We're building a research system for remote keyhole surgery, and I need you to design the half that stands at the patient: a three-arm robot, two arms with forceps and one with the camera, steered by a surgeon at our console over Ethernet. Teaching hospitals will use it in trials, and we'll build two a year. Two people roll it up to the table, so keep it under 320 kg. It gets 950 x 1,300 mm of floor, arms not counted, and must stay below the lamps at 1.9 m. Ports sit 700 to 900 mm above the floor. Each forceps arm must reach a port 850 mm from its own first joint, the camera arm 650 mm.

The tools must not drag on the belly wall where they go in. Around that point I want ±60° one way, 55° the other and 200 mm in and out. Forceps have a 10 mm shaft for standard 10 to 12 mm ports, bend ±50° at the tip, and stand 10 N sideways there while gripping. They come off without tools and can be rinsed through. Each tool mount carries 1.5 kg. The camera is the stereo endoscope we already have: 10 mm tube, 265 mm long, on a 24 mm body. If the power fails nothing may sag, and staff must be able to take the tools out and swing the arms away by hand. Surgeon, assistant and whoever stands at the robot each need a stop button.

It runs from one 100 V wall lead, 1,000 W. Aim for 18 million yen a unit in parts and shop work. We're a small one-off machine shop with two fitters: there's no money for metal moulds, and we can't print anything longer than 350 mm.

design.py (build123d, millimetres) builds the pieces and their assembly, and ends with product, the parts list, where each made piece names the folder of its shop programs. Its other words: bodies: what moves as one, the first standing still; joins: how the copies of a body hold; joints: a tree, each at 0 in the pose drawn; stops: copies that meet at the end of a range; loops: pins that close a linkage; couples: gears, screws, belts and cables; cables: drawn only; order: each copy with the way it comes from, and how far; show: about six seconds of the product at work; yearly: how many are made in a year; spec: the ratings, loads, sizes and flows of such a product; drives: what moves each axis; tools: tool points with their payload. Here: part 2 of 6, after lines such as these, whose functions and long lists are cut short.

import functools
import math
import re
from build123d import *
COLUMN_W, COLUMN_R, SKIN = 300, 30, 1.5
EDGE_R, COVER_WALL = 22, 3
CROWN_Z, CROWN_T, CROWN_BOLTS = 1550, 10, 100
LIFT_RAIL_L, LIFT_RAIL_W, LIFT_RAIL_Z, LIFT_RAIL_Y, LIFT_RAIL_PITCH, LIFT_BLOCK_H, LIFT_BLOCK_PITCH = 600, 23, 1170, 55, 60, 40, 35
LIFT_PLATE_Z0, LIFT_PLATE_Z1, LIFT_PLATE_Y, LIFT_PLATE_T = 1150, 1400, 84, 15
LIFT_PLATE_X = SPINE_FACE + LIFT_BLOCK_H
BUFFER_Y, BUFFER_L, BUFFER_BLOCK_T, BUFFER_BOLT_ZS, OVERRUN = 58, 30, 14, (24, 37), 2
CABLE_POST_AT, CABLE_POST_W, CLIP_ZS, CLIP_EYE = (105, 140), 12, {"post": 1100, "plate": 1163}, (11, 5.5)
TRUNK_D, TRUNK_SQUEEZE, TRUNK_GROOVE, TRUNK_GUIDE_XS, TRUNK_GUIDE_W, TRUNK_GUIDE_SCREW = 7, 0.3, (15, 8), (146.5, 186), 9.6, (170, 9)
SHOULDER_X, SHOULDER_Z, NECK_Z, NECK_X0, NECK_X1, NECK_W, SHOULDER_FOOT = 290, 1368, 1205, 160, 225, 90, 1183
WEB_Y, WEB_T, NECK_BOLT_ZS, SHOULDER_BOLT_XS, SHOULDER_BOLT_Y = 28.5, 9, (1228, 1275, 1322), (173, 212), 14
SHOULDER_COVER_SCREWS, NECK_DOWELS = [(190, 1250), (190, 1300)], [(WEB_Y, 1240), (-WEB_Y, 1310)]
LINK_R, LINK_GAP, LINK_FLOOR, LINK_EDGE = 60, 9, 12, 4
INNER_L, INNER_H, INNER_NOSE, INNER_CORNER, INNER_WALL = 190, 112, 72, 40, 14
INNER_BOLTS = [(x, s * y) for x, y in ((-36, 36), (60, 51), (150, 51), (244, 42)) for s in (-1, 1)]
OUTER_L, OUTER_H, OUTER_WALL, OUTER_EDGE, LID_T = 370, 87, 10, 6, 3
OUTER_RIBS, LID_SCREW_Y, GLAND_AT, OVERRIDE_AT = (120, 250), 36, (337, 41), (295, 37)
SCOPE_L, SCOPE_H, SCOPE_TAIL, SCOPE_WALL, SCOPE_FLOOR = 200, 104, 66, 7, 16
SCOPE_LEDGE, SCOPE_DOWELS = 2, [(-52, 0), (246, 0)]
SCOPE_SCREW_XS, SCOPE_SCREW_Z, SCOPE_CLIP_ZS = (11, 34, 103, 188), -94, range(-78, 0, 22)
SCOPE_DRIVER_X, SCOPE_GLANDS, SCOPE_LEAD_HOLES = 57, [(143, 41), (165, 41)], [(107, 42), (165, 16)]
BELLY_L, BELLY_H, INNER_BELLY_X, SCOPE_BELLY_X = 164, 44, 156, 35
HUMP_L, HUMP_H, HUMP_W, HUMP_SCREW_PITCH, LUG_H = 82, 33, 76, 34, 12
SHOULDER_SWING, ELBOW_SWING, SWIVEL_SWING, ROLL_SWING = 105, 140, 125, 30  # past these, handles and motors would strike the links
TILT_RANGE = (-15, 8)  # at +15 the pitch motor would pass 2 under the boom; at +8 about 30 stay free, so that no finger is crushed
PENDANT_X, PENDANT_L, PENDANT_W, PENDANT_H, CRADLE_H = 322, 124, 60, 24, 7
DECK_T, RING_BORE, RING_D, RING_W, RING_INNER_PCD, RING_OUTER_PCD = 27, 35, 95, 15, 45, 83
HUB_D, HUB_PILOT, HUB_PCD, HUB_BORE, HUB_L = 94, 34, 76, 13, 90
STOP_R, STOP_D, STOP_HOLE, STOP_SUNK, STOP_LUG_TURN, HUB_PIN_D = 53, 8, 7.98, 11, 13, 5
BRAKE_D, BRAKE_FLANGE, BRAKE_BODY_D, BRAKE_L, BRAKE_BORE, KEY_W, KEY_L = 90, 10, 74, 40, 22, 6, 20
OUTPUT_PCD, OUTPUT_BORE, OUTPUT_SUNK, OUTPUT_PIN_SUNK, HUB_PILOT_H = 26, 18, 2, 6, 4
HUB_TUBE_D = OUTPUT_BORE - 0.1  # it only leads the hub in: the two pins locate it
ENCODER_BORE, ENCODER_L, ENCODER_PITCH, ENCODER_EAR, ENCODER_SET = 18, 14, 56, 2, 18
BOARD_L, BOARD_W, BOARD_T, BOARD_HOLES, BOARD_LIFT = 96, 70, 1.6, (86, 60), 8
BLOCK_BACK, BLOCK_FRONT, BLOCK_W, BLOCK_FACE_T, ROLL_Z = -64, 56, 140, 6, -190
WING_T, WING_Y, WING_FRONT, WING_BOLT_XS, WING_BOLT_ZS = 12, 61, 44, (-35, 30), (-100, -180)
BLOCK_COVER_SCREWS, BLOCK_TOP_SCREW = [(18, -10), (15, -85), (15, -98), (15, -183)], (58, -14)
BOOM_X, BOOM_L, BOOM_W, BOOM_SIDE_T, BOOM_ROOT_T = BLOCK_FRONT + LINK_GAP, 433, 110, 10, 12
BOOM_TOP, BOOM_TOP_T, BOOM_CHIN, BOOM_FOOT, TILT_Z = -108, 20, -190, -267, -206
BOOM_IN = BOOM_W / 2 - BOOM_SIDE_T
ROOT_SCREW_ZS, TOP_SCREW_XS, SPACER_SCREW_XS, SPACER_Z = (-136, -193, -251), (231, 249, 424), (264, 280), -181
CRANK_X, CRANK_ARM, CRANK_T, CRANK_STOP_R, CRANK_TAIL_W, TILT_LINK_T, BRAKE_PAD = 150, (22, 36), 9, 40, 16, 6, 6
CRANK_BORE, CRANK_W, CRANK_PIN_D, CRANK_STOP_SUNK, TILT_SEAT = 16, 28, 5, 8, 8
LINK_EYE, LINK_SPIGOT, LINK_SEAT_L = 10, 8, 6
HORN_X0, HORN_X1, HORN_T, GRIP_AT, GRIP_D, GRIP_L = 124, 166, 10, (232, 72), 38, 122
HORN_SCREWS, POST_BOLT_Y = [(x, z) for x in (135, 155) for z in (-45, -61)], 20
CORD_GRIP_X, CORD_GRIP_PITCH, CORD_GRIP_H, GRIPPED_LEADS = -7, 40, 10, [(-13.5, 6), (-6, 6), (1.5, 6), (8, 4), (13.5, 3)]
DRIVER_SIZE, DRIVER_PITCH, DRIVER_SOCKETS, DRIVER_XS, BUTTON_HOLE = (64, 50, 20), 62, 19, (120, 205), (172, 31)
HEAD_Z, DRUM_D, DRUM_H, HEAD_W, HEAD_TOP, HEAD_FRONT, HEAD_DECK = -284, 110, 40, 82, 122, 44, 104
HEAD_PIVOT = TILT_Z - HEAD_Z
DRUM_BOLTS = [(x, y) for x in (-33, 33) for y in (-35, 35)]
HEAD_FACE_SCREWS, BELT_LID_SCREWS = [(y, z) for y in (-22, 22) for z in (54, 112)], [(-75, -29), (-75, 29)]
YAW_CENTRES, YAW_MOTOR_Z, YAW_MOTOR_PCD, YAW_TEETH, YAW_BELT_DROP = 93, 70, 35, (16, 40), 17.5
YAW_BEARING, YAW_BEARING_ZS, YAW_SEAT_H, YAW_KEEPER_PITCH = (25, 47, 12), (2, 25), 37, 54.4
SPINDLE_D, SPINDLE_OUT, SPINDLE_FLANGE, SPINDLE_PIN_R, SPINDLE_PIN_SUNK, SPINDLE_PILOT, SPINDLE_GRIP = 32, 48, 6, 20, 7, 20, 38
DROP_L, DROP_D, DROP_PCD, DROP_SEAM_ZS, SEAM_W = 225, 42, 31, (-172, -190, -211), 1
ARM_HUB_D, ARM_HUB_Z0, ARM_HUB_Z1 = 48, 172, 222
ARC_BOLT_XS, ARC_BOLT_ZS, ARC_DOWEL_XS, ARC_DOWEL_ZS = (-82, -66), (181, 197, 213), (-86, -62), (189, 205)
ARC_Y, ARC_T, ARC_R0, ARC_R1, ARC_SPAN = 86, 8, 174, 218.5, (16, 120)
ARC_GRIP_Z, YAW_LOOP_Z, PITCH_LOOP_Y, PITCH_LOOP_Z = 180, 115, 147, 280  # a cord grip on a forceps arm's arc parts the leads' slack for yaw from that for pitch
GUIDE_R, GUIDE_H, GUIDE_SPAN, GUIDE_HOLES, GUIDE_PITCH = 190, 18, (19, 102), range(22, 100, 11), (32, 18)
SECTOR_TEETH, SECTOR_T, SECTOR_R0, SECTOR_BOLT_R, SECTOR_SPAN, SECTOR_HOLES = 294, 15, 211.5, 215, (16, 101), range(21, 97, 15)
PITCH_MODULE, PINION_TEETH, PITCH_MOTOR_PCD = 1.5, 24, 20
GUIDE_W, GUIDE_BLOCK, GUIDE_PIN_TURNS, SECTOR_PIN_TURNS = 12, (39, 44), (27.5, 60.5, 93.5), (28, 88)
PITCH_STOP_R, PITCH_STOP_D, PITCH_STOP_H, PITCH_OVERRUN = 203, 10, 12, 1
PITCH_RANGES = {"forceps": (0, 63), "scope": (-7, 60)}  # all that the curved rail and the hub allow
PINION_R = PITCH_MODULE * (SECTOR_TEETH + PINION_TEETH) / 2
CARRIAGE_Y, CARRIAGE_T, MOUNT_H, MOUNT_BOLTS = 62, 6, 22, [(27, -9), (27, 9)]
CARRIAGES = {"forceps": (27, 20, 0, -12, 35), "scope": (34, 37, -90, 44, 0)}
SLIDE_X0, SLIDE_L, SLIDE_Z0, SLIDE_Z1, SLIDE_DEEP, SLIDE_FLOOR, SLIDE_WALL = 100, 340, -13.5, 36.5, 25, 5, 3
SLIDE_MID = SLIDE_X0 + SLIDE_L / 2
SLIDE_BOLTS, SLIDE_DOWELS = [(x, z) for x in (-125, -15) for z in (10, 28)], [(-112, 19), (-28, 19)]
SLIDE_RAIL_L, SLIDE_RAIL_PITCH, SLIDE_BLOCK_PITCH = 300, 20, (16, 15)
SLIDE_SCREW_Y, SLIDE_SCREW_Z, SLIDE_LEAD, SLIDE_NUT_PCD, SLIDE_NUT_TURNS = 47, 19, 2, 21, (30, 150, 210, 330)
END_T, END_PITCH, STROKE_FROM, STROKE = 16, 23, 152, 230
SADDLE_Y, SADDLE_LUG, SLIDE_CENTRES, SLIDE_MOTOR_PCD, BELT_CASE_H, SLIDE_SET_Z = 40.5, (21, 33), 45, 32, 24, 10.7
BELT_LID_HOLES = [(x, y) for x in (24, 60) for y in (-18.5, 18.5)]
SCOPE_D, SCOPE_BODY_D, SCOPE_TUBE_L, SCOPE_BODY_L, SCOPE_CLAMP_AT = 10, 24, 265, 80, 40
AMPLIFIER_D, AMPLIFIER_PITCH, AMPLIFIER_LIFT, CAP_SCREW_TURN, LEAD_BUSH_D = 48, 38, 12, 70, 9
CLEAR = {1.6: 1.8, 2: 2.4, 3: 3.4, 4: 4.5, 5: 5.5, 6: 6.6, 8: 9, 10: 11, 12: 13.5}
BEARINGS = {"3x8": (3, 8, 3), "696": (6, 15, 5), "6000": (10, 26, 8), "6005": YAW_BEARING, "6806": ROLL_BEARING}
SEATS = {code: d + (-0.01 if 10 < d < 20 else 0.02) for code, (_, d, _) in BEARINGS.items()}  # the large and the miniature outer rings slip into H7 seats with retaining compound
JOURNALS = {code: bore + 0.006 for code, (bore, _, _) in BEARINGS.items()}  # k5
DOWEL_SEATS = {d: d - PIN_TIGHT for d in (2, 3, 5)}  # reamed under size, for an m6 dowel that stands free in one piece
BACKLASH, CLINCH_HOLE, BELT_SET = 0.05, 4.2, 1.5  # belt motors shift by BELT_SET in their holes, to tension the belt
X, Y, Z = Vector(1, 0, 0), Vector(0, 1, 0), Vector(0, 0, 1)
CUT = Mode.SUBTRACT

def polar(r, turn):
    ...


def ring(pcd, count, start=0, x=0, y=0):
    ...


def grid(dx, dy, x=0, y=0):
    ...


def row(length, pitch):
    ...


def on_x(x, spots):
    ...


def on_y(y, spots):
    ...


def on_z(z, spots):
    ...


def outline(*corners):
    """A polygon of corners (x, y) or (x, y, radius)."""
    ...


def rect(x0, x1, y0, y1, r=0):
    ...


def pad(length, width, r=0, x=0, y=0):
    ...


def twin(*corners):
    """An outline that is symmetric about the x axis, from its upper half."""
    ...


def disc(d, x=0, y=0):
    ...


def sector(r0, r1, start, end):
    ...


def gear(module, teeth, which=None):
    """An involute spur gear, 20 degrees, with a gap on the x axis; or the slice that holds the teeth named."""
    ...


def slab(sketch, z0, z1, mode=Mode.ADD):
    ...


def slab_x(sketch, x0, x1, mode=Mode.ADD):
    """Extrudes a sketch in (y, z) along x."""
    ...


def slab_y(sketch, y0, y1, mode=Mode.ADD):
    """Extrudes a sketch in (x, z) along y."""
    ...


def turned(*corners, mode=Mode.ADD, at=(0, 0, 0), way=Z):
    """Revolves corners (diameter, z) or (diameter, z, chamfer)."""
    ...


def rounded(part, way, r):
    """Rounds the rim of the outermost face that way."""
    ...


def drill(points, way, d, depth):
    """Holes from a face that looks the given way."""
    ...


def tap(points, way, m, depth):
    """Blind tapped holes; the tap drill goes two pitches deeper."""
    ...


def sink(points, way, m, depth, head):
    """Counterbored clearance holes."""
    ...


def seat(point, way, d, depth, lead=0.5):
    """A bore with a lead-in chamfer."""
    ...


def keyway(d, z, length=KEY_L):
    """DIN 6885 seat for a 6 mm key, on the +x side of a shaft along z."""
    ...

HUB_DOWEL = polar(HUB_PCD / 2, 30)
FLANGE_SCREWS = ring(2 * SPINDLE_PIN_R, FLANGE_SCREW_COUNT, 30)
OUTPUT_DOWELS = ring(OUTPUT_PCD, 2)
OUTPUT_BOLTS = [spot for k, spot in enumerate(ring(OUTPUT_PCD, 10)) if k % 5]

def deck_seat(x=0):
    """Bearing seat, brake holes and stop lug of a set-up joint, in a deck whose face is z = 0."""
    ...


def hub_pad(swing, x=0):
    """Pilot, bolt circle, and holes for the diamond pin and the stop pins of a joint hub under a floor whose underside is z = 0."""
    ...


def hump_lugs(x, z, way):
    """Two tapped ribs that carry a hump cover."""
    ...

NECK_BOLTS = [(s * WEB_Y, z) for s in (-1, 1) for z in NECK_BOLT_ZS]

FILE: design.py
def make_buffer_block():
    t, out, foot = BUFFER_BLOCK_T, LIFT_BLOCK_H + LIFT_PLATE_T / 2, BUFFER_BOLT_ZS[1] + 8
    with BuildPart() as block:
        slab_y(outline((0, 0), (out + 10, 0), (out + 10, t), (t, t, 4), (t, foot), (0, foot)), -12, 12)
        drill([(out, 0, 0)], -Z, 6, t)
        drill([(t, 0, z) for z in BUFFER_BOLT_ZS], X, CLEAR[6], t)
    return block.part


def make_cable_post():
    """It hangs from the crown plate and holds the standing end of an arm's cable loop."""
    clip = CLIP_ZS["post"] - CROWN_Z
    with BuildPart() as bar:
        slab(pad(CABLE_POST_W, CABLE_POST_W), clip - 10, 0)
        tap([(0, 0, 0)], Z, 5, 12)
        drill([(0, CABLE_POST_W / 2, clip)], Y, 4, CABLE_POST_W)
    return bar.part


# ======================================================================== Set-up arms

SHOULDER_BOLTS = [(x, s * SHOULDER_BOLT_Y) for x in SHOULDER_BOLT_XS for s in (-1, 1)]
LID_SCREWS = [(x, s * LID_SCREW_Y) for x in OUTER_RIBS for s in (-1, 1)]
NECK_ROOT = LIFT_PLATE_X + LIFT_PLATE_T
TRUNK_GUIDE_SCREWS = ring(2 * TRUNK_GUIDE_SCREW[1], 2, 90, TRUNK_GUIDE_SCREW[0])


def make_shoulder_neck():
    top, inner, outer = SHOULDER_Z - DECK_T, WEB_Y - WEB_T / 2, WEB_Y + WEB_T / 2
    with BuildPart() as neck:
        slab(twin((NECK_X0, inner), (NECK_ROOT, inner), (NECK_ROOT, outer), (NECK_X0, outer), (NECK_X0, NECK_W / 2), (NECK_X1, NECK_W / 2)), NECK_Z, top)
        slab_x(rect(-19, 19, NECK_Z + 10, top - 30, 11), NECK_X0 + 8, NECK_X1, CUT)
        sink(on_x(NECK_X1, NECK_BOLTS), X, 5, NECK_X1 - NECK_ROOT, NECK_X1 - NECK_ROOT - 38)
        drill(on_x(NECK_ROOT, NECK_DOWELS), -X, HUB_PIN_D, 9)
        tap(on_z(top, SHOULDER_BOLTS), Z, 8, 20)
        for s in (-1, 1):
            tap(on_y(s * NECK_W / 2, SHOULDER_COVER_SCREWS), Y * s, 4, 12)
            tap([(x, s * WEB_Y + y, NECK_Z) for x, y in TRUNK_GUIDE_SCREWS], -Z, 3, 6.5)
    return neck.part


def make_trunk_guide():
    """It clamps the trunk under a web of the neck, and sheathes it through the slot, so that no edge of sleeve or strip can touch the jacket."""
    (x0, x1), (x, y), way, depth = TRUNK_GUIDE_XS, TRUNK_GUIDE_SCREW, TRUNK_D + 0.6, TRUNK_D - TRUNK_SQUEEZE
    with BuildPart() as guide:
        slab(rect(x0, x1, -TRUNK_GUIDE_W / 2, TRUNK_GUIDE_W / 2), -depth - 4, 0)
        slab(pad(14, 2 * y + 8, 3, x), -3, 0)
        slab_x(pad(way, 2 * depth, way / 2), x0, x1, CUT)
        drill(on_z(0, TRUNK_GUIDE_SCREWS), Z, CLEAR[3], 3)
    return guide.part


def shoulder_plan(inset=0):
    r = LINK_R - inset
    return twin((NECK_X0 - 6 - SHOULDER_X - inset, r), (r, r, r))


def make_shoulder_deck():
    with BuildPart() as deck:
        slab(shoulder_plan(), -DECK_T, 0)
        rounded(deck, Z, LINK_EDGE)
        deck_seat()
        sink([(x - SHOULDER_X, y, 0) for x, y in SHOULDER_BOLTS], Z, 8, DECK_T, 9)
    return deck.part


def make_shoulder_cover():
    foot, top = SHOULDER_FOOT - SHOULDER_Z, -DECK_T - 0.5
    with BuildPart() as cover:
        for inset, mode in ((0, Mode.ADD), (COVER_WALL, CUT)):
            with BuildPart(mode=mode) as cup:
                slab(twin((-200, LINK_R - inset), (LINK_R - inset, LINK_R - inset, LINK_R - inset)), foot + inset, top)
                rounded(cup, -Z, 10 - inset)
        slab(rect(-210, NECK_X0 - 6 - SHOULDER_X, -80, 80), foot, top, CUT)
        spots = [(x - SHOULDER_X, z - SHOULDER_Z) for x, z in SHOULDER_COVER_SCREWS]
        for s in (-1, 1):
            for spot in spots:
                slab_y(disc(14, *spot), s * NECK_W / 2, s * (LINK_R - 1))
            sink(on_y(s * LINK_R, spots), Y * s, 4, 20, 11)
    return cover.part


def make_joint_hub():
    """Eight M4 screws of class 12.9, a pressed dowel and a diamond pin hold it to the gear's output flange without play: 100 N m by friction, and half as much again by the pins."""
    top, flange = LINK_GAP + HUB_PILOT_H, -DECK_T - OUTPUT_SUNK
    with BuildPart() as hub:
        turned((HUB_BORE, -HUB_L, 0.5), (HUB_TUBE_D, -HUB_L, 0.5), (HUB_TUBE_D, flange), (RING_BORE - 1, flange, 0.5), (RING_BORE - 1, -14),
               (RING_BORE - 0.02, -13.5), (RING_BORE - 0.02, 0), (58, 0), (58, 1), (HUB_D, 1, 0.5), (HUB_D, LINK_GAP, 0.5), (HUB_PILOT - 0.04, LINK_GAP),
               (HUB_PILOT - 0.04, top, 0.4), (HUB_BORE, top, 1))
        sink(on_z(LINK_GAP, ring(RING_INNER_PCD, 8)), Z, 4, LINK_GAP, 4.5)
        drill(on_z(LINK_GAP, ring(HUB_PCD, 6)), Z, 6, LINK_GAP)
        drill(on_z(LINK_GAP, [HUB_DOWEL]), Z, HUB_PIN_D, LINK_GAP)
        drill(on_z(top, OUTPUT_BOLTS), Z, CLEAR[4], top - flange)
        drill(on_z(flange, OUTPUT_DOWELS), -Z, HUB_PIN_D, OUTPUT_PIN_SUNK)
    return hub.part


def inner_plan(inset=0):
    r = LINK_R - inset
    return twin((-r, r, r), (INNER_L + INNER_NOSE - inset, r, INNER_CORNER - inset))


def make_inner_link():
    top = INNER_H - DECK_T
    with BuildPart() as link:
        slab(inner_plan(), 0, top)
        rounded(link, -Z, LINK_EDGE)
        slab(inner_plan(INNER_WALL), LINK_FLOOR, top, CUT)
        slab(pad(130, 48, 20, INNER_BELLY_X), 0, LINK_FLOOR, CUT)  # the cable loops through here
        hump_lugs(INNER_BELLY_X, 0, -1)
        hub_pad(SHOULDER_SWING)
        tap(on_z(top, INNER_BOLTS), Z, 5, 13)
    return link.part


def make_inner_deck():
    with BuildPart() as deck:
        slab(inner_plan(), -DECK_T, 0)
        rounded(deck, Z, LINK_EDGE)
        slab(rect(-30, 125, -38, 38, 25), -DECK_T, -9, CUT)
        deck_seat(INNER_L)
        sink(on_z(0, INNER_BOLTS), Z, 5, DECK_T, 7)
    return deck.part


def hump(length, height, r):
    with BuildPart() as cover:
        for inset, mode in ((0, Mode.ADD), (COVER_WALL, CUT)):
            x = length / 2 - inset
            slab_y(outline((-x, 0), (x, 0), (x, height - inset, r - inset), (-x, height - inset, r - inset)), inset - HUMP_W / 2, HUMP_W / 2 - inset, mode)
            if not inset:
                fillet([e for e in cover.edges() if abs(e.center().Y) > 1 and e.center().Z > 1], 2)
        drill(on_y(HUMP_W / 2, ring(HUMP_SCREW_PITCH, 2, 0, 0, LUG_H / 2)), Y, CLEAR[3], HUMP_W)
    return cover.part


def make_cable_hump():
    return hump(BELLY_L, BELLY_H, 38)


def make_encoder_hump():
    return hump(HUMP_L, HUMP_H, 22)


def outer_plan(inset=0):
    r = LINK_R - inset
    return rect(-r, OUTER_L + r, -r, r, r)


def make_outer_link():
    r, (a, b) = LINK_R - OUTER_WALL, OUTER_RIBS
    with BuildPart() as link:
        slab(outer_plan(), 0, OUTER_H)
        rounded(link, Z, OUTER_EDGE)
        rounded(link, -Z, LINK_EDGE)
        slab(outer_plan(OUTER_EDGE + 1), OUTER_H - LID_T, OUTER_H, CUT)
        for bay in (twin((-r, r, r), (a - 6, r, 14)), rect(a + 6, b - 6, -r, r, 14), twin((b + 6, r, 14), (OUTER_L + r, r, r))):
            slab(bay, LINK_FLOOR, OUTER_H, CUT)
        slab(rect(a - 7, b + 7, -22, 22), 30, OUTER_H, CUT)  # cable way through the ribs
        tap(on_z(OUTER_H - LID_T, LID_SCREWS), Z, 4, 10)
        hub_pad(ELBOW_SWING)
        hub_pad(SWIVEL_SWING, OUTER_L)
        tap(on_z(LINK_FLOOR, grid(*BOARD_HOLES, OUTER_L / 2)), Z, 3, 8)
        drill(on_y(-LINK_R, [GLAND_AT]), -Y, 12, OUTER_WALL)  # M12 x 1.5 cable gland
        drill(on_y(LINK_R, [OVERRIDE_AT]), Y, 16, OUTER_WALL)  # M16 x 1 for the override switch
        for x, length in ((a - 30, 40), (OUTER_L / 2, 70), (b + 30, 40)):
            slab(pad(length, 76, 14, x), LINK_FLOOR / 2, LINK_FLOOR, CUT)
    return link.part


def make_outer_lid():
    with BuildPart() as lid:
        slab(outer_plan(OUTER_EDGE + 1.4), 0, LID_T)
        drill(on_z(LID_T, LID_SCREWS), Z, CLEAR[4], LID_T)
        drill([(PENDANT_X, 0, LID_T)], Z, CLEAR[4], LID_T)
    return lid.part


def make_pendant_cradle():
    """It is 3 shorter than the gap between the pendant's cap and boot; its ends and cheeks lead the pendant in."""
    x, y, top = (PENDANT_L - 3) / 2, PENDANT_W / 2 + 0.5, CRADLE_H + 11
    with BuildPart() as cradle:
        slab_y(outline((-x, 0), (x, 0), (x, CRADLE_H - 0.5), (x - 1, CRADLE_H), (2 - x, CRADLE_H), (-x, CRADLE_H - 2)), -y - 4, y + 4)
        slab(pad(2 * x, 2 * y + 8, 8), 0, CRADLE_H, Mode.INTERSECT)
        slab_y(outline((-50, CRADLE_H), (40, CRADLE_H), (-42, top), (-50, top)), -y - 4, y + 4)
        slab_x(outline((-y, CRADLE_H, 6), (y, CRADLE_H, 6), (y, top - 4), (y + 2.5, top), (-y - 2.5, top), (-y, top - 4)), -x, x, CUT)
        drill([(0, 0, CRADLE_H)], Z, CLEAR[4], CRADLE_H)
        drill([(0, 0, CRADLE_H)], Z, 11, 3)
    return cradle.part


def make_brake_board():
    with BuildPart() as board:
        slab(pad(BOARD_L, BOARD_W), 0, BOARD_T)
        drill(on_z(BOARD_T, grid(*BOARD_HOLES)), Z, 3.2, BOARD_T)
    return board.part


def scope_plan(inset=0):
    r = LINK_R - inset
    return twin((inset - SCOPE_TAIL, r, 36 - inset), (SCOPE_L + r, r, r))


def yaw_motor_seat(x, z):
    """Wide holes for the yaw motor's boss and screws, in a wall 6 thick under z."""
    seat((x, 0, z), Z, 26 + BELT_SET, 6)
    drill(on_z(z, ring(YAW_MOTOR_PCD, 4, 45, x)), Z, 3 + BELT_SET, 6)


def yaw_bearing_seat(x, z):
    """Seat for the spindle's two bearings over a lip at z, with the holes of their keeper screws."""
    seat((x, 0, z + YAW_SEAT_H), Z, SEATS["6005"], YAW_SEAT_H - YAW_BEARING_ZS[0], 0.3)
    drill([(x, 0, z)], -Z, 41, YAW_SEAT_H)
    tap(on_z(z + YAW_SEAT_H, ring(YAW_KEEPER_PITCH, 2, 90, x)), Z, 5, 10)


def make_scope_link():
    motor_x, motor_z, room = SCOPE_L - YAW_CENTRES, YAW_MOTOR_Z - SCOPE_H, LINK_R - SCOPE_WALL - SCOPE_LEDGE
    with BuildPart() as link:
        slab(scope_plan(), -SCOPE_H, 0)
        rounded(link, Z, LINK_EDGE)
        rounded(link, -Z, LINK_EDGE)
        slab(scope_plan(SCOPE_WALL), -SCOPE_H, SCOPE_FLOOR - SCOPE_H, CUT)  # the floor stops on a ledge, on a dowel and a diamond pin
        slab(twin((SCOPE_DOWELS[0][0] + 5, room, 18), (SCOPE_DOWELS[1][0] - 5, room, 41)), -SCOPE_H, -DECK_T, CUT)
        drill(on_z(SCOPE_FLOOR - SCOPE_H, SCOPE_DOWELS), -Z, HUB_PIN_D, 7)
        slab(disc(56, motor_x), motor_z - 6, -DECK_T)
        slab(disc(44, motor_x), motor_z, 0, CUT)
        yaw_motor_seat(motor_x, motor_z)
        deck_seat()
        hump_lugs(SCOPE_L - 6, 0, 1)
        drill([(SCOPE_L, 0, 0)], Z, 22, DECK_T)
        drill(on_z(0, SCOPE_LEAD_HOLES), Z, LEAD_BUSH_D, DECK_T)
        tap([(SCOPE_SCREW_XS[-1], -LINK_R, z) for z in SCOPE_CLIP_ZS], -Y, 3, 5.5)  # for drape clips
        tap(on_z(0, ring(ENCODER_PITCH, 2, 0, SCOPE_L)), Z, 3, 8)
        for s in (-1, 1):
            sink([(x, s * LINK_R, SCOPE_SCREW_Z) for x in SCOPE_SCREW_XS], Y * s, 4, SCOPE_WALL, 4)
    return link.part


def make_scope_floor():
    with BuildPart() as floor:
        r = LINK_R - SCOPE_WALL - 0.05  # rim and rebate are left bare of paint
        slab(twin((SCOPE_WALL + 0.5 - SCOPE_TAIL, r, 30), (SCOPE_L + r - 0.5, r, r)), 0, SCOPE_FLOOR)
        rounded(floor, Z, 1)
        drill(on_z(SCOPE_FLOOR, SCOPE_DOWELS), Z, HUB_PIN_D, 10)
        slab(disc(68, SCOPE_L), SCOPE_FLOOR, YAW_SEAT_H)
        yaw_bearing_seat(SCOPE_L, 0)
        for window in (rect(-36, 20, -26, 26, 10), rect(89, 113.5, -18, 18, 5)):  # the cables loop through here
            slab(window, 0, SCOPE_FLOOR, CUT)
        drill(on_z(0, ring(YAW_MOTOR_PCD, 4, -45, SCOPE_L - YAW_CENTRES)[:2]), -Z, 7, SCOPE_FLOOR)  # a key reaches the motor's screws
        hump_lugs(SCOPE_BELLY_X, 0, -1)
        tap(on_z(SCOPE_FLOOR, ring(DRIVER_PITCH, 2, 90, SCOPE_DRIVER_X)), Z, 3, 8)
        drill(on_z(SCOPE_FLOOR, SCOPE_GLANDS), Z, 12, SCOPE_FLOOR)  # M12 x 1.5 glands for the manipulator's leads
        for s in (-1, 1):
            tap([(x, s * r, SCOPE_SCREW_Z + SCOPE_H) for x in SCOPE_SCREW_XS], Y * s, 4, 8.5)
    return floor.part


def make_drop_tube():
    with BuildPart() as tube:
        turned((SPINDLE_PILOT, -DROP_L - 3, 0.5), (DROP_D, -DROP_L - 3, 0.5), (DROP_D, -12), (ARM_HUB_D + 2, -12, 0.5), (ARM_HUB_D + 2, 0, 0.5), (SPINDLE_PILOT, 0, 0.5), (SPINDLE_PILOT, -4),
               (CLEAR[10], -4), (CLEAR[10], -SPINDLE_GRIP), (SPINDLE_PILOT, -SPINDLE_GRIP))
        for z in DROP_SEAM_ZS:
            slab(disc(DROP_D) - disc(DROP_D - SEAM_W), z, z + SEAM_W, CUT)
        drill([(SPINDLE_PIN_R, 0, 0)], Z, 4, SPINDLE_PIN_SUNK + 1)
        tap(on_z(0, FLANGE_SCREWS), Z, 3, 7.5)
        tap(on_z(-DROP_L - 3, ring(DROP_PCD, 4, 45)), -Z, 4, 12)
    return tube.part


# ======================================================================== Wrist block, boom and head

WING_TOP_BOLTS = [(x, s * WING_Y) for x in WING_BOLT_XS for s in (-1, 1)]
WING_FRONT_BOLTS = [(s * WING_Y, z) for z in WING_BOLT_ZS for s in (-1, 1)]
BLOCK_TOP_SCREWS = [(s * BLOCK_TOP_SCREW[0], BLOCK_TOP_SCREW[1]) for s in (-1, 1)]
BOOM_SIDE_SCREWS = [*[(BOOM_X + BOOM_ROOT_T / 2, z) for z in ROOT_SCREW_ZS], *[(x, BOOM_TOP - 13) for x in TOP_SCREW_XS], *[(x, SPACER_Z) for x in SPACER_SCREW_XS]]
CRANK_TURN = math.degrees(math.atan2(CRANK_ARM[1], CRANK_ARM[0]))
CRANK_STOP_TURN = math.degrees(math.asin((CRANK_TAIL_W + STOP_D) / 2 / CRANK_STOP_R))
CRANK_STOPS = [ring(2 * CRANK_STOP_R, 1, CRANK_TURN + 180 + s * CRANK_STOP_TURN - end, CRANK_X, TILT_Z)[0] for s, end in zip((1, -1), TILT_RANGE)]
HORN_MID, SPACER_MID = (HORN_X0 + HORN_X1) / 2, sum(SPACER_SCREW_XS) / 2
BELLY_FOOT, BELLY_CHIN = BOOM_FOOT + 3, SPACER_Z - 6
BELLY_SCREWS = [(x, y, z) for x, z in ((BOOM_X + BOOM_ROOT_T / 2, BELLY_FOOT), (SPACER_MID, BELLY_CHIN)) for y in (-25, 25)]
BELLY_LINE = [(BOOM_X, BELLY_FOOT), (193, BELLY_FOOT, 44), (215, BELLY_CHIN, 34), (SPACER_MID + 15, BELLY_CHIN)]


def block_section(inset=0):
    r = BLOCK_W / 2 - inset
    return outline((-r, inset), (-r, ROLL_Z - r, r), (r, ROLL_Z - r, r), (r, inset))


def make_wrist_deck():
    w, front = BLOCK_W / 2 - COVER_WALL, BLOCK_FRONT - BLOCK_FACE_T
    with BuildPart() as deck:
        slab(twin((BLOCK_BACK + COVER_WALL + 0.5, w, 10), (front, w)), -DECK_T, 0)
        deck_seat()
        sink(on_z(0, WING_TOP_BOLTS), Z, 5, DECK_T, 7)
        tap(on_x(front, BLOCK_TOP_SCREWS), X, 4, 9)
        for s in (-1, 1):
            tap(on_y(s * w, BLOCK_COVER_SCREWS[:1]), Y * s, 4, 9)
    return deck.part


def make_roll_deck():
    """The block's front wall; its origin is on the roll axis, x up."""
    r, top = BLOCK_W / 2, -ROLL_Z
    with BuildPart() as deck:
        slab(twin((-r, r, r), (top, r, 5)), WING_FRONT - BLOCK_FRONT, 0)
        rounded(deck, Z, LINK_EDGE)
        slab(rect(top - DECK_T - 0.5, top, -r, r), -DECK_T, -BLOCK_FACE_T, CUT)
        slab(rect(top - DECK_T - 18, top, -18, 18, 6), -DECK_T, WING_FRONT - BLOCK_FRONT + 2, CUT)  # clears the swivel's brake
        slab(disc(104), -DECK_T, -BLOCK_FACE_T)
        deck_seat()
        sink([(z - ROLL_Z, y, 0) for y, z in WING_FRONT_BOLTS], Z, 5, DECK_T, 6)
        drill([(z - ROLL_Z, y, 0) for y, z in BLOCK_TOP_SCREWS], Z, CLEAR[4], BLOCK_FACE_T)
    return deck.part


def make_wrist_wing():
    with BuildPart() as wing:
        slab_y(outline((-45, -DECK_T), (-45, -55, 10), (8, ROLL_Z, 5), (WING_FRONT, ROLL_Z), (WING_FRONT, -DECK_T)), -WING_T / 2, WING_T / 2)
        tap([(x, 0, -DECK_T) for x in WING_BOLT_XS], Z, 5, 13)
        tap([(WING_FRONT, 0, z) for z in WING_BOLT_ZS], X, 5, 13)
        drill(on_y(WING_T / 2, BLOCK_COVER_SCREWS[1:]), Y, 4, WING_T)
    return wing.part


def make_wrist_cover():
    with BuildPart() as cover:
        for inset, mode in ((0, Mode.ADD), (COVER_WALL, CUT)):
            with BuildPart(mode=mode) as shell:
                slab_x(block_section(inset), BLOCK_BACK + inset, BLOCK_FRONT - BLOCK_FACE_T - 0.4)
                fillet([e for e in shell.faces().sort_by(Axis.X)[0].edges() if e.center().Z < -1], 12 - inset)
        slab(rect(WING_FRONT - 0.4, BLOCK_FRONT, -BLOCK_W, BLOCK_W), 2 * ROLL_Z, -DECK_T, CUT)
        drill(on_y(BLOCK_W / 2, BLOCK_COVER_SCREWS), Y, CLEAR[4], BLOCK_W)
    return cover.part


def make_boom_root():
    """Its origin is on the roll axis, x up."""
    top, foot = BOOM_TOP - BOOM_TOP_T - ROLL_Z, BELLY_FOOT - ROLL_Z
    with BuildPart() as root:
        slab(rect(foot, top, -BOOM_IN, BOOM_IN), 0, BOOM_ROOT_T)
        hub_pad(ROLL_SWING)
        for s in (-1, 1):
            tap([(z - ROLL_Z, s * BOOM_IN, BOOM_ROOT_T / 2) for z in ROOT_SCREW_ZS], Y * s, 4, 11.5)
            tap([(foot, s * 25, BOOM_ROOT_T / 2)], -X, 3, 6)
            tap([(top, s * 20, BOOM_ROOT_T / 2)], X, 5, 13)
    return root.part

def boom_side(s):
    """A cheek of the boom; its inner face is y = 0. The left one carries the tilt actuator, the right one the crank's stops."""
    ear = 21
    with BuildPart() as side:
        slab_y(outline((BOOM_X - 3, BOOM_TOP, 6), (BOOM_L + ear, BOOM_TOP, 5), (BOOM_L + ear, TILT_Z - ear, ear), (BOOM_L - ear, TILT_Z - ear, ear), (BOOM_L - ear, BOOM_CHIN, 12),
                       (218, BOOM_CHIN, 32), (196, BOOM_FOOT, 46), (BOOM_X - 3, BOOM_FOOT, 6)), 0, s * BOOM_SIDE_T)
        rounded(side, Y * s, LINK_EDGE)
        slab(rect(BOOM_X - 4, BOOM_X, -4, 4), BOOM_FOOT, BOOM_TOP, CUT)  # clears the hub
        face = -BRAKE_PAD if s > 0 else 0
        if s > 0:
            slab_y(disc(BRAKE_D + 3, CRANK_X, TILT_Z), face, 0)
            tap(on_y(face, ring(RING_OUTER_PCD, 8, 0, CRANK_X, TILT_Z)), -Y, 4, 11.5)
        else:
            drill(on_y(0, CRANK_STOPS), Y, STOP_HOLE, CRANK_STOP_SUNK)
        seat((CRANK_X, face, TILT_Z), -Y * s, SEATS["6000"], TILT_SEAT)
        drill([(CRANK_X, face, TILT_Z)], -Y * s, 21, TILT_SEAT + 0.5)
        seat((BOOM_L, s * BOOM_SIDE_T, TILT_Z), Y * s, SEATS["6000"], TILT_SEAT)
        drill([(BOOM_L, s * BOOM_SIDE_T, TILT_Z)], Y * s, 21, BOOM_SIDE_T)
        sink(on_y(s * BOOM_SIDE_T, BOOM_SIDE_SCREWS), Y * s, 4, BOOM_SIDE_T, 4)
    return side.part


def make_left_boom_side():
    return boom_side(1)


def make_right_boom_side():
    return boom_side(-1)


def make_boom_top():
    neck = BOOM_L + 22
    with BuildPart() as top:
        slab(disc(DRUM_D + 8, BOOM_L), -BOOM_TOP_T, 0)
        rounded(top, Z, 8)
        slab(rect(0, neck, -BOOM_W, BOOM_W), -BOOM_TOP_T, 0, CUT)
        slab(rect(BOOM_X, neck, -BOOM_IN, BOOM_IN), -BOOM_TOP_T, 0)
        drill([(neck - 2.5, s * (BOOM_IN + 2.5), 0) for s in (-1, 1)], Z, 9, BOOM_TOP_T)  # corner reliefs
        slab(rect(284, 392, -25, 25, 20), -BOOM_TOP_T, 0, CUT)  # the yaw motor tilts in this slot
        slab(rect(270, 460, -33, 33, 12), -BOOM_TOP_T, -8, CUT)
        sink([(BOOM_X + BOOM_ROOT_T / 2, s * 20, 0) for s in (-1, 1)], Z, 5, BOOM_TOP_T, 6)
        sink([(HORN_MID, s * POST_BOLT_Y, -BOOM_TOP_T) for s in (-1, 1)], -Z, 8, BOOM_TOP_T, 9)
        tap(on_z(-BOOM_TOP_T, [spot for x in DRIVER_XS for spot in ring(DRIVER_PITCH, 2, 90, x)]), -Z, 3, 8)
        drill(on_z(0, [BUTTON_HOLE]), Z, LEAD_BUSH_D, BOOM_TOP_T)  # for the release button's lead
        for s in (-1, 1):
            tap([(x, s * BOOM_IN, -13) for x in TOP_SCREW_XS], Y * s, 4, 8)
    return top.part


def make_boom_spacer():
    with BuildPart() as spacer:
        slab(pad(30, 2 * BOOM_IN), -6, 6)
        for s in (-1, 1):
            tap([(x - SPACER_MID, s * BOOM_IN, 0) for x in SPACER_SCREW_XS], Y * s, 4, 8)
            drill([(0, s * 25, 6), (CORD_GRIP_X, s * CORD_GRIP_PITCH / 2, 6)], Z, 3, 12)
    return spacer.part


def make_cord_grip():
    with BuildPart() as grip:
        slab(pad(10, CORD_GRIP_PITCH + 9, 3), 0, CORD_GRIP_H)
        for y, d in GRIPPED_LEADS:
            slab_x(pad(d, 2 * d - 0.6, d / 2, y), -5, 5, CUT)  # it squeezes each jacket by 0.3
        drill(on_z(0, ring(CORD_GRIP_PITCH, 2, 90)), -Z, CLEAR[3], CORD_GRIP_H)
    return grip.part


def make_boom_belly():
    a, b, c, d = BELLY_LINE
    shift = SKIN * math.tan(math.atan2(c[1] - b[1], c[0] - b[0]) / 2)
    with BuildPart() as belly:
        slab_y(outline(a, b, c, d, (d[0], d[1] - SKIN), (c[0] + shift, c[1] - SKIN, c[2] - SKIN), (b[0] + shift, b[1] - SKIN, b[2] + SKIN), (a[0], a[1] - SKIN)), 0.5 - BOOM_IN, BOOM_IN - 0.5)
        drill(BELLY_SCREWS, Z, CLEAR[3], SKIN)
    return belly.part


def make_handle_post():
    w = BOOM_IN - HORN_T
    with BuildPart() as block:
        slab(rect(HORN_X0 + 1, HORN_X1 - 1, -w, w), BOOM_TOP, -35)
        tap([(HORN_MID, s * POST_BOLT_Y, BOOM_TOP) for s in (-1, 1)], -Z, 8, 18)
        for s in (-1, 1):
            tap(on_y(s * w, HORN_SCREWS), Y * s, 5, 13)
    return block.part


def horn(s):
    (x, z), r = GRIP_AT, GRIP_D / 2 + 1
    with BuildPart() as plate:
        slab_y(outline((HORN_X0, BOOM_TOP, 3), (HORN_X1, BOOM_TOP, 3), (HORN_X1, -56, 6), (x + r, -56, 80), (x + r, z + r, r), (x - r, z + r, r), (x - r, -12, 42), (HORN_X0, -12, 22)), -HORN_T / 2, HORN_T / 2)
        rounded(plate, Y * s, 2)
        sink(on_y(s * HORN_T / 2, HORN_SCREWS), Y * s, 5, HORN_T, 5)
        drill([(x, HORN_T / 2, z)], Y, 16.5, HORN_T)
    return plate.part


def make_left_horn():
    return horn(1)


def make_right_horn():
    return horn(-1)


def make_grip_spacer():
    w = BOOM_IN - HORN_T
    with BuildPart() as spacer:
        turned((16, -w), (GRIP_D, -w, 0.5), (GRIP_D, w, 0.5), (16, w), (16, w - 22), (14, w - 22), (14, 22 - w), (16, 22 - w))
        drill([(-GRIP_D / 2, 0, 0)], -X, 6.5, GRIP_D / 2)
    return spacer.part


def make_grip():
    with BuildPart() as grip:
        turned((8.5, -28), (16, -28, 1.3), (16, 0), (GRIP_D, 0, 0.5), (GRIP_D, GRIP_L, 3), (16, GRIP_L), (16, GRIP_L - 14), (15, GRIP_L - 14), (15, 12), (8.5, 12))
    return grip.part


def make_grip_plug():
    with BuildPart() as plug:
        turned((0, -28), (16, -28, 1.3), (16, 0), (30, 0, 0.3), (30, 4, 1.5), (0, 4))
        drill(on_z(4, ring(21, 2)), Z, 3.2, 4)  # for a pin spanner
    return plug.part


TILT_SHAFT_L = 2 * BOOM_IN - BRAKE_PAD


def make_tilt_shaft():
    journal, end = JOURNALS["6000"], -TILT_SHAFT_L
    with BuildPart() as shaft:
        turned((0, TILT_SEAT), (journal, TILT_SEAT, 0.5), (journal, 0), (13, 0), (13, -1), (BRAKE_BORE - 0.02, -1, 0.5), (BRAKE_BORE - 0.02, -35, 0.5), (ENCODER_BORE - 0.02, -35), (ENCODER_BORE - 0.02, end + 1 + CRANK_T, 0.3),
               (CRANK_BORE - 0.02, end + 1 + CRANK_T), (CRANK_BORE - 0.02, end + 1, 0.3), (13, end + 1), (13, end), (journal, end), (journal, end - TILT_SEAT, 0.5), (0, end - TILT_SEAT))
        keyway(BRAKE_BORE, -15)
        across = Vector(CRANK_ARM[0], -CRANK_ARM[1]).normalized()
        drill([across * CRANK_W / 2 + Z * (end + 1 + CRANK_T / 2)], across, CRANK_PIN_D, CRANK_W)
    return shaft.part


def make_tilt_crank():
    arm, w = math.hypot(*CRANK_ARM), CRANK_TAIL_W / 2
    with BuildPart() as crank:
        slab(twin((-CRANK_STOP_R - 6, w, 3), (-20, w, 5), (-11, CRANK_W / 2, 5), (11, CRANK_W / 2, 10), (arm + 10, 10, 8)), 0, CRANK_T)
        seat((0, 0, CRANK_T), Z, CRANK_BORE, CRANK_T)
        drill([(arm, 0, 0)], -Z, LINK_SPIGOT, CRANK_T)
        drill([(arm, 0, 0)], -Z, 12.5, CRANK_T - LINK_SEAT_L)
        drill([(0, CRANK_W / 2, CRANK_T / 2)], Y, CRANK_PIN_D, CRANK_W)
    return crank.part


def make_tilt_link():
    span = BOOM_L - CRANK_X
    with BuildPart() as link:
        half = [(45, 17, 20), (-8, 8, 8), (-8, -8, 8), (20, -8, 10), (45, 5, 20)]
        slab(outline(*half, *[(span - x, y, r) for x, y, r in reversed(half)]), 0, TILT_LINK_T)
        drill([(0, 0, TILT_LINK_T), (span, 0, TILT_LINK_T)], Z, LINK_EYE, TILT_LINK_T)
    return link.part


def make_link_pin():
    """Its spigot, in a reamed hole, takes the link's force; the screw only draws its shoulder home."""
    spigot, journal, end, head = LINK_SPIGOT - 0.01, LINK_EYE - 0.03, 0.3 - LINK_SEAT_L, TILT_LINK_T + 0.4
    with BuildPart() as pin:
        turned((5, end), (spigot, end, 0.3), (spigot, 0), (journal, 0), (journal, head), (13, head), (13, head + 2, 0.3), (5, head + 2))
    return pin.part


def make_pivot_bush():
    with BuildPart() as bush:
        turned((6.2, 0), (JOURNALS["6000"], 0, 0.3), (JOURNALS["6000"], 17), (13, 17), (13, 18.5, 0.3), (6.2, 18.5))
    return bush.part


def make_head_case():
    w, tail = HEAD_W / 2, -YAW_CENTRES - 28
    with BuildPart() as case:
        slab(twin((tail, 30, 22), (-50, w, 20), (HEAD_FRONT, w, 3)), DRUM_H, HEAD_TOP)
        slab(rect(tail - 1, -45, -w - 1, w + 1), YAW_MOTOR_Z, HEAD_TOP, CUT)
        slab(twin((tail + 5, 23, 20), (-70, 23, 20), (-30, 30, 20), (-10, 36, 30), (36, 36, 35)), DRUM_H, YAW_MOTOR_Z - 6, CUT)  # belt room
        slab(disc(40), DRUM_H, HEAD_DECK - 12, CUT)
        slab(rect(-60, HEAD_FRONT - 8, 6 - w, w - 6, 5), HEAD_DECK, HEAD_TOP, CUT)  # encoder bay
        slab(rect(-60, HEAD_FRONT - 8, 6 - w, 16 - w, 5), HEAD_DECK - 16, HEAD_DECK, CUT)  # way for the tilt link
        drill([(0, 0, HEAD_DECK)], Z, 22, 12)
        yaw_motor_seat(-YAW_CENTRES, YAW_MOTOR_Z)
        tap(on_z(HEAD_DECK, ring(ENCODER_PITCH, 2)), Z, 3, 8)
        tap(on_z(DRUM_H, DRUM_BOLTS), -Z, 4, 11.5)
        tap(on_z(DRUM_H, BELT_LID_SCREWS), -Z, 3, 6)
        tap(on_x(HEAD_FRONT, HEAD_FACE_SCREWS), X, 3, 5.5)
        drill([(CRANK_ARM[0], -w, HEAD_PIVOT + CRANK_ARM[1])], -Y, LINK_SPIGOT, LINK_SEAT_L)
        for s in (-1, 1):
            drill([(0, s * w, HEAD_PIVOT)], Y * s, 10.05, 3)
            tap([(0, s * w, HEAD_PIVOT)], Y * s, 6, 14)
    return case.part


def make_head_drum():
    with BuildPart() as drum:
        turned((41, 0), (DRUM_D, 0, 2), (DRUM_D, DRUM_H, 2), (72, DRUM_H), (72, YAW_SEAT_H), (41, YAW_SEAT_H))
        yaw_bearing_seat(0, 0)
        sink(on_z(0, DRUM_BOLTS), -Z, 4, DRUM_H, 5)
    return drum.part


def make_head_face():
    with BuildPart() as face:
        slab_x(rect(3 - HEAD_W / 2, HEAD_W / 2 - 3, DRUM_H + 1, HEAD_TOP, 3), 0, SKIN)
        drill(on_x(SKIN, HEAD_FACE_SCREWS), X, CLEAR[3], SKIN)
    return face.part


def make_head_lid():
    with BuildPart() as lid:
        slab(twin((-YAW_CENTRES - 28, 30, 22), (-DRUM_D / 2 - 1, 40, 2)), -SKIN, 0)
        drill(on_z(0, BELT_LID_SCREWS), Z, CLEAR[3], SKIN)
    return lid.part


YAW_PULLEY_L = 26


def make_yaw_spindle():
    nut, out = YAW_SEAT_H + YAW_PULLEY_L, -SPINDLE_OUT
    with BuildPart() as spindle:
        turned((0, out - 3), (SPINDLE_PILOT - 0.04, out - 3, 0.5), (SPINDLE_PILOT - 0.04, out), (ARM_HUB_D, out, 0.5), (ARM_HUB_D, out + SPINDLE_FLANGE, 0.5), (SPINDLE_D, out + SPINDLE_FLANGE),
               (SPINDLE_D, YAW_BEARING_ZS[0], 0.5), (JOURNALS["6005"], YAW_BEARING_ZS[0]), (JOURNALS["6005"], YAW_SEAT_H - 1, 0.5), (20, YAW_SEAT_H - 1), (20, nut + 8, 0.7),
               (ENCODER_BORE - 0.02, nut + 8), (ENCODER_BORE - 0.02, HEAD_DECK + 23, 0.5), (0, HEAD_DECK + 23))
        keyway(20, YAW_SEAT_H + 12)
        tap([(0, 0, out - 3)], -Z, 10, 23)
        drill([(SPINDLE_PIN_R, 0, out)], -Z, 4, SPINDLE_FLANGE)
        drill(on_z(out, FLANGE_SCREWS), -Z, CLEAR[3], SPINDLE_FLANGE)
    return spindle.part


def spacer_ring(bore, d, length=YAW_BEARING_ZS[1] - YAW_BEARING_ZS[0] - YAW_BEARING[2]):
    with BuildPart() as spacer:
        turned((bore, 0, 0.3), (d, 0, 0.3), (d, length, 0.3), (bore, length, 0.3))
    return spacer.part


def make_inner_spacer():
    return spacer_ring(YAW_BEARING[0] + 0.2, 30)


def make_outer_spacer():
    return spacer_ring(41, YAW_BEARING[1] - 0.1)


# ======================================================================== Manipulator

ARC_BOLTS = [(x, z) for x in ARC_BOLT_XS for z in ARC_BOLT_ZS[:2]]
GUIDE_BOLTS = [polar(GUIDE_R, turn) for turn in GUIDE_HOLES]
SECTOR_BOLTS = [polar(SECTOR_BOLT_R, turn) for turn in SECTOR_HOLES]
# Dowels carry the pivot point from the hub through arc, rail and carriage to the slide; rail and block lie against theirs.
ARC_DOWELS = list(zip(ARC_DOWEL_XS, ARC_DOWEL_ZS))
GUIDE_DOWELS = [polar(GUIDE_R - (GUIDE_W + 3) / 2, turn) for turn in GUIDE_PIN_TURNS]
SECTOR_DOWELS = [polar(SECTOR_BOLT_R, turn) for turn in SECTOR_PIN_TURNS]
ARC_GRIP_SCREWS = ring(CORD_GRIP_PITCH, 2, 0, 0, ARC_GRIP_Z)
PITCH_STOP_TURN = PITCH_OVERRUN + math.degrees(math.asin((GUIDE_BLOCK[1] + PITCH_STOP_D) / 2 / PITCH_STOP_R))
PITCH_STOPS = {kind: [polar(PITCH_STOP_R, CARRIAGES[kind][0] + end + s * PITCH_STOP_TURN) for s, end in zip((-1, 1), ends)] for kind, ends in PITCH_RANGES.items()}
SLIDE_TOP, SLIDE_BED = CARRIAGE_Y - SLIDE_DEEP, CARRIAGE_Y - SLIDE_FLOOR
END_X = (SLIDE_L - END_T) / 2
END_FOOT_SCREWS, END_COVER_SCREW = [(-4, -5), (4, -5)], (0, 1.5)
END_FACE_SCREWS = ring(END_PITCH, 2, 90, SLIDE_SCREW_Y, SLIDE_SCREW_Z)
SLIDE_NUT_BOLTS = [(SLIDE_SCREW_Y + v, SLIDE_SCREW_Z + u) for u, v in (polar(SLIDE_NUT_PCD / 2, turn) for turn in SLIDE_NUT_TURNS)]


def swung(spots, turn, x=0, y=0):
    return [(x + p.X, y + p.Y) for p in (Vector(*spot).rotate(Axis.Z, turn) for spot in spots)]


def arm_hub(d):
    """A round hub with an arm that reaches back and aside to the arc; z = 0 is its middle."""
    h = (ARM_HUB_Z1 - ARM_HUB_Z0) / 2
    with BuildPart() as hub:
        slab(disc(d), -h, h)
        slab(outline((8, 8), (-58, ARC_Y - 14, 8), (-58, ARC_Y), (-90, ARC_Y), (-90, ARC_Y - 16, 4), (-78, ARC_Y - 24, 8), (-8, -8)), -h, h)
        fillet([e for e in hub.edges().filter_by(Axis.Z) if abs(math.hypot(e.center().X, e.center().Y) - d / 2) < 0.01 and e.center().X < 0], 9)
        tap([(x, ARC_Y, z - ARM_HUB_Z0 - h) for x in ARC_BOLT_XS for z in ARC_BOLT_ZS], Y, 5, 10)
        drill([(x, ARC_Y, z - ARM_HUB_Z0 - h) for x in ARC_DOWEL_XS for z in ARC_DOWEL_ZS], Y, 4, 7)
    return hub.part


def make_arm_hub():
    """Turned over, it serves the other hand."""
    h = (ARM_HUB_Z1 - ARM_HUB_Z0) / 2
    with BuildPart() as hub:
        add(arm_hub(ARM_HUB_D))
        for s in (-1, 1):
            seat((0, 0, s * h), Z * s, SPINDLE_PILOT, 2 * h - SPINDLE_GRIP)
            drill([(SPINDLE_PIN_R, 0, s * h)], Z * s, 4, SPINDLE_PIN_SUNK + 1)
            tap(on_z(s * h, FLANGE_SCREWS), Z * s, 3, 7.5)
        drill([(0, 0, h)], Z, CLEAR[10], 2 * h)
    return hub.part


def make_scope_hub():
    h = (ARM_HUB_Z1 - ARM_HUB_Z0) / 2
    with BuildPart() as hub:
        add(arm_hub(54))
        slab(rect(-60, 30, -30, 50), -h, 14 - h, CUT)
        seat((0, 0, h), Z, DROP_D + 0.05, 3)
        sink(on_z(-h, ring(DROP_PCD, 4, 45)), -Z, 4, 2 * h, 21)
    return hub.part


def make_arc():
    with BuildPart() as arc:
        slab_y(sector(ARC_R0, ARC_R1, *ARC_SPAN), -ARC_T / 2, ARC_T / 2)
        fillet(arc.edges().filter_by(Axis.Y), 4)
        drill(on_y(ARC_T / 2, GUIDE_BOLTS + SECTOR_DOWELS + ARC_GRIP_SCREWS), Y, 3, ARC_T)
        drill(on_y(ARC_T / 2, GUIDE_DOWELS), Y, DOWEL_SEATS[3], ARC_T)
        drill(on_y(ARC_T / 2, sorted({*PITCH_STOPS["forceps"], *PITCH_STOPS["scope"]}) + ARC_DOWELS), Y, 4, ARC_T)  # both kinds of arm share the lower stop's hole
        drill(on_y(ARC_T / 2, SECTOR_BOLTS), Y, CLEAR[3], ARC_T)
        drill(on_y(ARC_T / 2, ARC_BOLTS), Y, CLEAR[5], ARC_T)
    return arc.part


def sector_blank():
    with BuildPart() as blank:
        slab(sector(SECTOR_R0, PITCH_MODULE * (SECTOR_TEETH / 2 + 1), *[round(turn * SECTOR_TEETH / 360) * 360 / SECTOR_TEETH for turn in SECTOR_SPAN]), -SECTOR_T / 2, SECTOR_T / 2)
        drill(on_z(SECTOR_T / 2, SECTOR_BOLTS + SECTOR_DOWELS), Z, 3, SECTOR_T)
    return blank.part


def make_gear_sector():
    first, last = (round(turn * SECTOR_TEETH / 360) for turn in SECTOR_SPAN)
    with BuildPart() as wheel:
        slab(gear(PITCH_MODULE, SECTOR_TEETH, range(first - 1, last + 1)), -SECTOR_T / 2, SECTOR_T / 2)
        add(sector_blank(), mode=Mode.INTERSECT)
    return wheel.part


def toothed(blank, module, teeth, z0, z1):
    with BuildPart() as wheel:
        add(blank)
        slab(disc(module * (teeth + 4)) - gear(module, teeth), z0, z1, CUT)
    return wheel.part


PINION_FACE, PINION_SET = (3, 10), 12.8


def pitch_pinion_blank():
    (a, b), d = PINION_FACE, PITCH_MODULE * (PINION_TEETH + 2)
    with BuildPart() as blank:
        turned((0, -5), (JOURNALS["696"], -5, 0.3), (JOURNALS["696"], 0), (8, 0), (8, a), (d, a), (d, b), (14, b), (14, 17, 0.3), (6, 17, 0.3), (6, 6), (0, 6))
        drill([(7, 0, PINION_SET)], X, 4, 6)
    return blank.part


def make_pitch_pinion():
    return toothed(pitch_pinion_blank(), PITCH_MODULE, PINION_TEETH, *PINION_FACE)


def make_pitch_mount():
    with BuildPart() as mount:
        slab(rect(-15, 33, -15, 15, 4), MOUNT_H - 4, MOUNT_H)
        slab(twin((21, 15), (33, 15, 4)), 0, MOUNT_H - 4)
        drill([(0, 0, MOUNT_H)], Z, 13, 4)
        drill(on_z(MOUNT_H, ring(PITCH_MOTOR_PCD, 3, 60)), Z, CLEAR[3], 4)
        sink(on_z(MOUNT_H, MOUNT_BOLTS), Z, 4, MOUNT_H, 7.5)
    return mount.part


def guide_block_bolts(kind):
    return swung(grid(*GUIDE_PITCH, GUIDE_R), CARRIAGES[kind][0])


def guide_block_dowels(kind):
    return swung(ring(32, 2, 90, GUIDE_R - (GUIDE_BLOCK[0] + 3) / 2), CARRIAGES[kind][0])


def slide_bolts(kind, spots=SLIDE_BOLTS):
    return [(SLIDE_MID + x, CARRIAGES[kind][3] + z) for x, z in spots]


def carriage_plate(kind, *corners):
    _, pinion_turn, mount_turn, _, _ = CARRIAGES[kind]
    face, pinion = CARRIAGE_T / 2, polar(PINION_R, pinion_turn)
    with BuildPart() as plate:
        slab_y(outline(*[(x, z, 4) for x, z in corners]), -face, face)
        drill(on_y(face, [pinion]), Y, SEATS["696"], CARRIAGE_T)
        drill(on_y(face, guide_block_bolts(kind) + slide_bolts(kind)), Y, CLEAR[4], CARRIAGE_T)
        drill(on_y(face, guide_block_dowels(kind)), Y, DOWEL_SEATS[3], CARRIAGE_T)
        drill(on_y(face, slide_bolts(kind, SLIDE_DOWELS)), Y, 3, CARRIAGE_T)
        drill(on_y(face, swung(MOUNT_BOLTS, pinion_turn + mount_turn, *pinion)), Y, 4, CARRIAGE_T)
    return plate.part


def make_forceps_carriage():
    return carriage_plate("forceps", (135, -25), (275, -25), (275, 88), (209, 155), (126, 108))


def make_scope_carriage():
    return carriage_plate("scope", (135, 31), (272, 31), (272, 77), (212, 168), (116, 116))


def make_slide_channel():
    """Alike at both ends, so that it serves either hand."""
    with BuildPart() as channel:
        slab_x(rect(SLIDE_TOP, CARRIAGE_Y, SLIDE_Z0, SLIDE_Z1), -SLIDE_L / 2, SLIDE_L / 2)
        slab_x(rect(SLIDE_TOP, SLIDE_BED, SLIDE_Z0 + SLIDE_WALL, SLIDE_Z1 - SLIDE_WALL), -SLIDE_L / 2, SLIDE_L / 2, CUT)
        drill([(x, CARRIAGE_Y, 0) for x in row(SLIDE_RAIL_L, SLIDE_RAIL_PITCH)], Y, 3, SLIDE_FLOOR)
        for s in (-1, 1):
            drill([(s * x, CARRIAGE_Y, z) for x, z in SLIDE_BOLTS], Y, 4, SLIDE_FLOOR)
            drill([(s * x, CARRIAGE_Y, z) for x, z in SLIDE_DOWELS], Y, 3, SLIDE_FLOOR)
            sink([(s * END_X + x, CARRIAGE_Y, z) for x, z in END_FOOT_SCREWS], Y, 3, SLIDE_FLOOR, 3)
    return channel.part


def make_slide_block():
    with BuildPart() as block:
        slab_x(rect(SLIDE_TOP, SLIDE_BED, SLIDE_Z0 + SLIDE_WALL + 0.1, SLIDE_Z1 - SLIDE_WALL - 0.1), -END_T / 2, END_T / 2)
        drill([(END_T / 2, SLIDE_SCREW_Y, SLIDE_SCREW_Z)], X, 12.5, END_T)
        for s in (-1, 1):
            seat((s * END_T / 2, SLIDE_SCREW_Y, SLIDE_SCREW_Z), X * s, SEATS["696"], BEARINGS["696"][2], 0.3)
        drill(on_x(END_T / 2, END_FACE_SCREWS), X, 3, END_T)
        tap(on_y(SLIDE_BED, END_FOOT_SCREWS), Y, 3, 8)
        tap(on_y(SLIDE_TOP, [END_COVER_SCREW]), -Y, 3, 7)
    return block.part


def make_slide_cover():
    end, tab = SLIDE_L / 2, SLIDE_L / 2 - END_T
    with BuildPart() as cover:
        slab_y(outline((-end, SLIDE_Z0, 1), (-tab, SLIDE_Z0, 1), (-tab, 11, 2), (tab, 11, 2), (tab, SLIDE_Z0, 1), (end, SLIDE_Z0, 1), (end, SLIDE_Z1, 1), (-end, SLIDE_Z1, 1)), SLIDE_TOP - SKIN, SLIDE_TOP)
        drill([(s * END_X, SLIDE_TOP, END_COVER_SCREW[1]) for s in (-1, 1)], Y, CLEAR[3], SKIN)
    return cover.part


def make_far_saddle():
    a, b = SADDLE_LUG
    with BuildPart() as saddle:
        slab_y(outline((-14, -10), (b, -10), (b, 32.5), (a, 32.5), (a, 10, 4), (-14, 10)), SADDLE_Y, SLIDE_SCREW_Y)
        slab_y(rect(a, b, 5.5, 32.5), SLIDE_SCREW_Y - 9, SLIDE_SCREW_Y + 9)
        seat((b, SLIDE_SCREW_Y, SLIDE_SCREW_Z), X, 14, b - a + 4, 0.3)
        tap(on_x(b, SLIDE_NUT_BOLTS), X, 3, 7.5)
        drill(on_y(SLIDE_SCREW_Y, grid(*SLIDE_BLOCK_PITCH)), Y, 3.2, 7)
    return saddle.part


def make_near_saddle():
    with BuildPart() as saddle:
        add(make_far_saddle())
        mirror(about=Plane.XZ, mode=Mode.REPLACE)
    return saddle.part


def belt_case_plan():
    return twin((-18.5, 18.5, 18.5), (5, 18.5, 20), (18, 22, 20), (SLIDE_CENTRES + 22, 22, 4))


def make_belt_case():
    lean = CARRIAGES["forceps"][4]
    with BuildPart() as case:
        slab(belt_case_plan(), 0, BELT_CASE_H)
        slab(twin((-15, 15, 15), (SLIDE_CENTRES + 18, 15, 5)), 4, BELT_CASE_H, CUT)
        drill([(0, 0, 4)], Z, 12.5, 4)
        drill([(SLIDE_CENTRES, 0, 4)], Z, 22 + BELT_SET, 4)
        drill(on_z(4, ring(SLIDE_MOTOR_PCD, 4, 45, SLIDE_CENTRES)), Z, 3 + BELT_SET, 4)
        drill([(0, 22, SLIDE_SET_Z), (SLIDE_CENTRES, 22, SLIDE_SET_Z)], Y, 2.5, 10)  # a key reaches the pulleys' set screws
        drill(on_z(4, [spot for turn in (-lean, 0, lean) for spot in ring(END_PITCH, 2, turn)]), Z, CLEAR[3], 4)
        tap(on_z(BELT_CASE_H, BELT_LID_HOLES), Z, 3, 6)
    return case.part


def make_belt_lid():
    with BuildPart() as lid:
        slab(belt_case_plan(), 0, SKIN)
        drill(on_z(SKIN, BELT_LID_HOLES), Z, CLEAR[3], SKIN)
    return lid.part


def make_slide_nose():
    with BuildPart() as nose:
        slab_x(rect(-12, 12, SLIDE_Z0, SLIDE_Z1, 2), -3, 0)
        drill([(0, y - SLIDE_SCREW_Y, z) for y, z in END_FACE_SCREWS], X, CLEAR[3], 3)
    return nose.part


def make_scope_guide():
    rail = CARRIAGES["scope"][3]
    with BuildPart() as guide:
        slab_x(outline((CARRIAGE_Y, rail + SLIDE_Z1, 2), (SLIDE_TOP - 3, rail + SLIDE_Z1, 2), (-15, -4, 9), (4, -15, 9), (CARRIAGE_Y, rail + SLIDE_Z0, 2)), -6, 0)
        drill([(0, 0, 0)], X, 14, 6)
        drill([(0, y, rail + z) for y, z in END_FACE_SCREWS], X, CLEAR[3], 6)
    return guide.part


def make_guide_bush():
    with BuildPart() as bush:
        turned((SCOPE_D + 0.3, 0, 0.3), (13.94, 0, 0.4), (13.94, 6), (18, 6), (18, 9, 0.4), (SCOPE_D + 0.3, 9, 1))
    return bush.part


CLAMP_SCREWS = [(0, -17), (0, 17)]
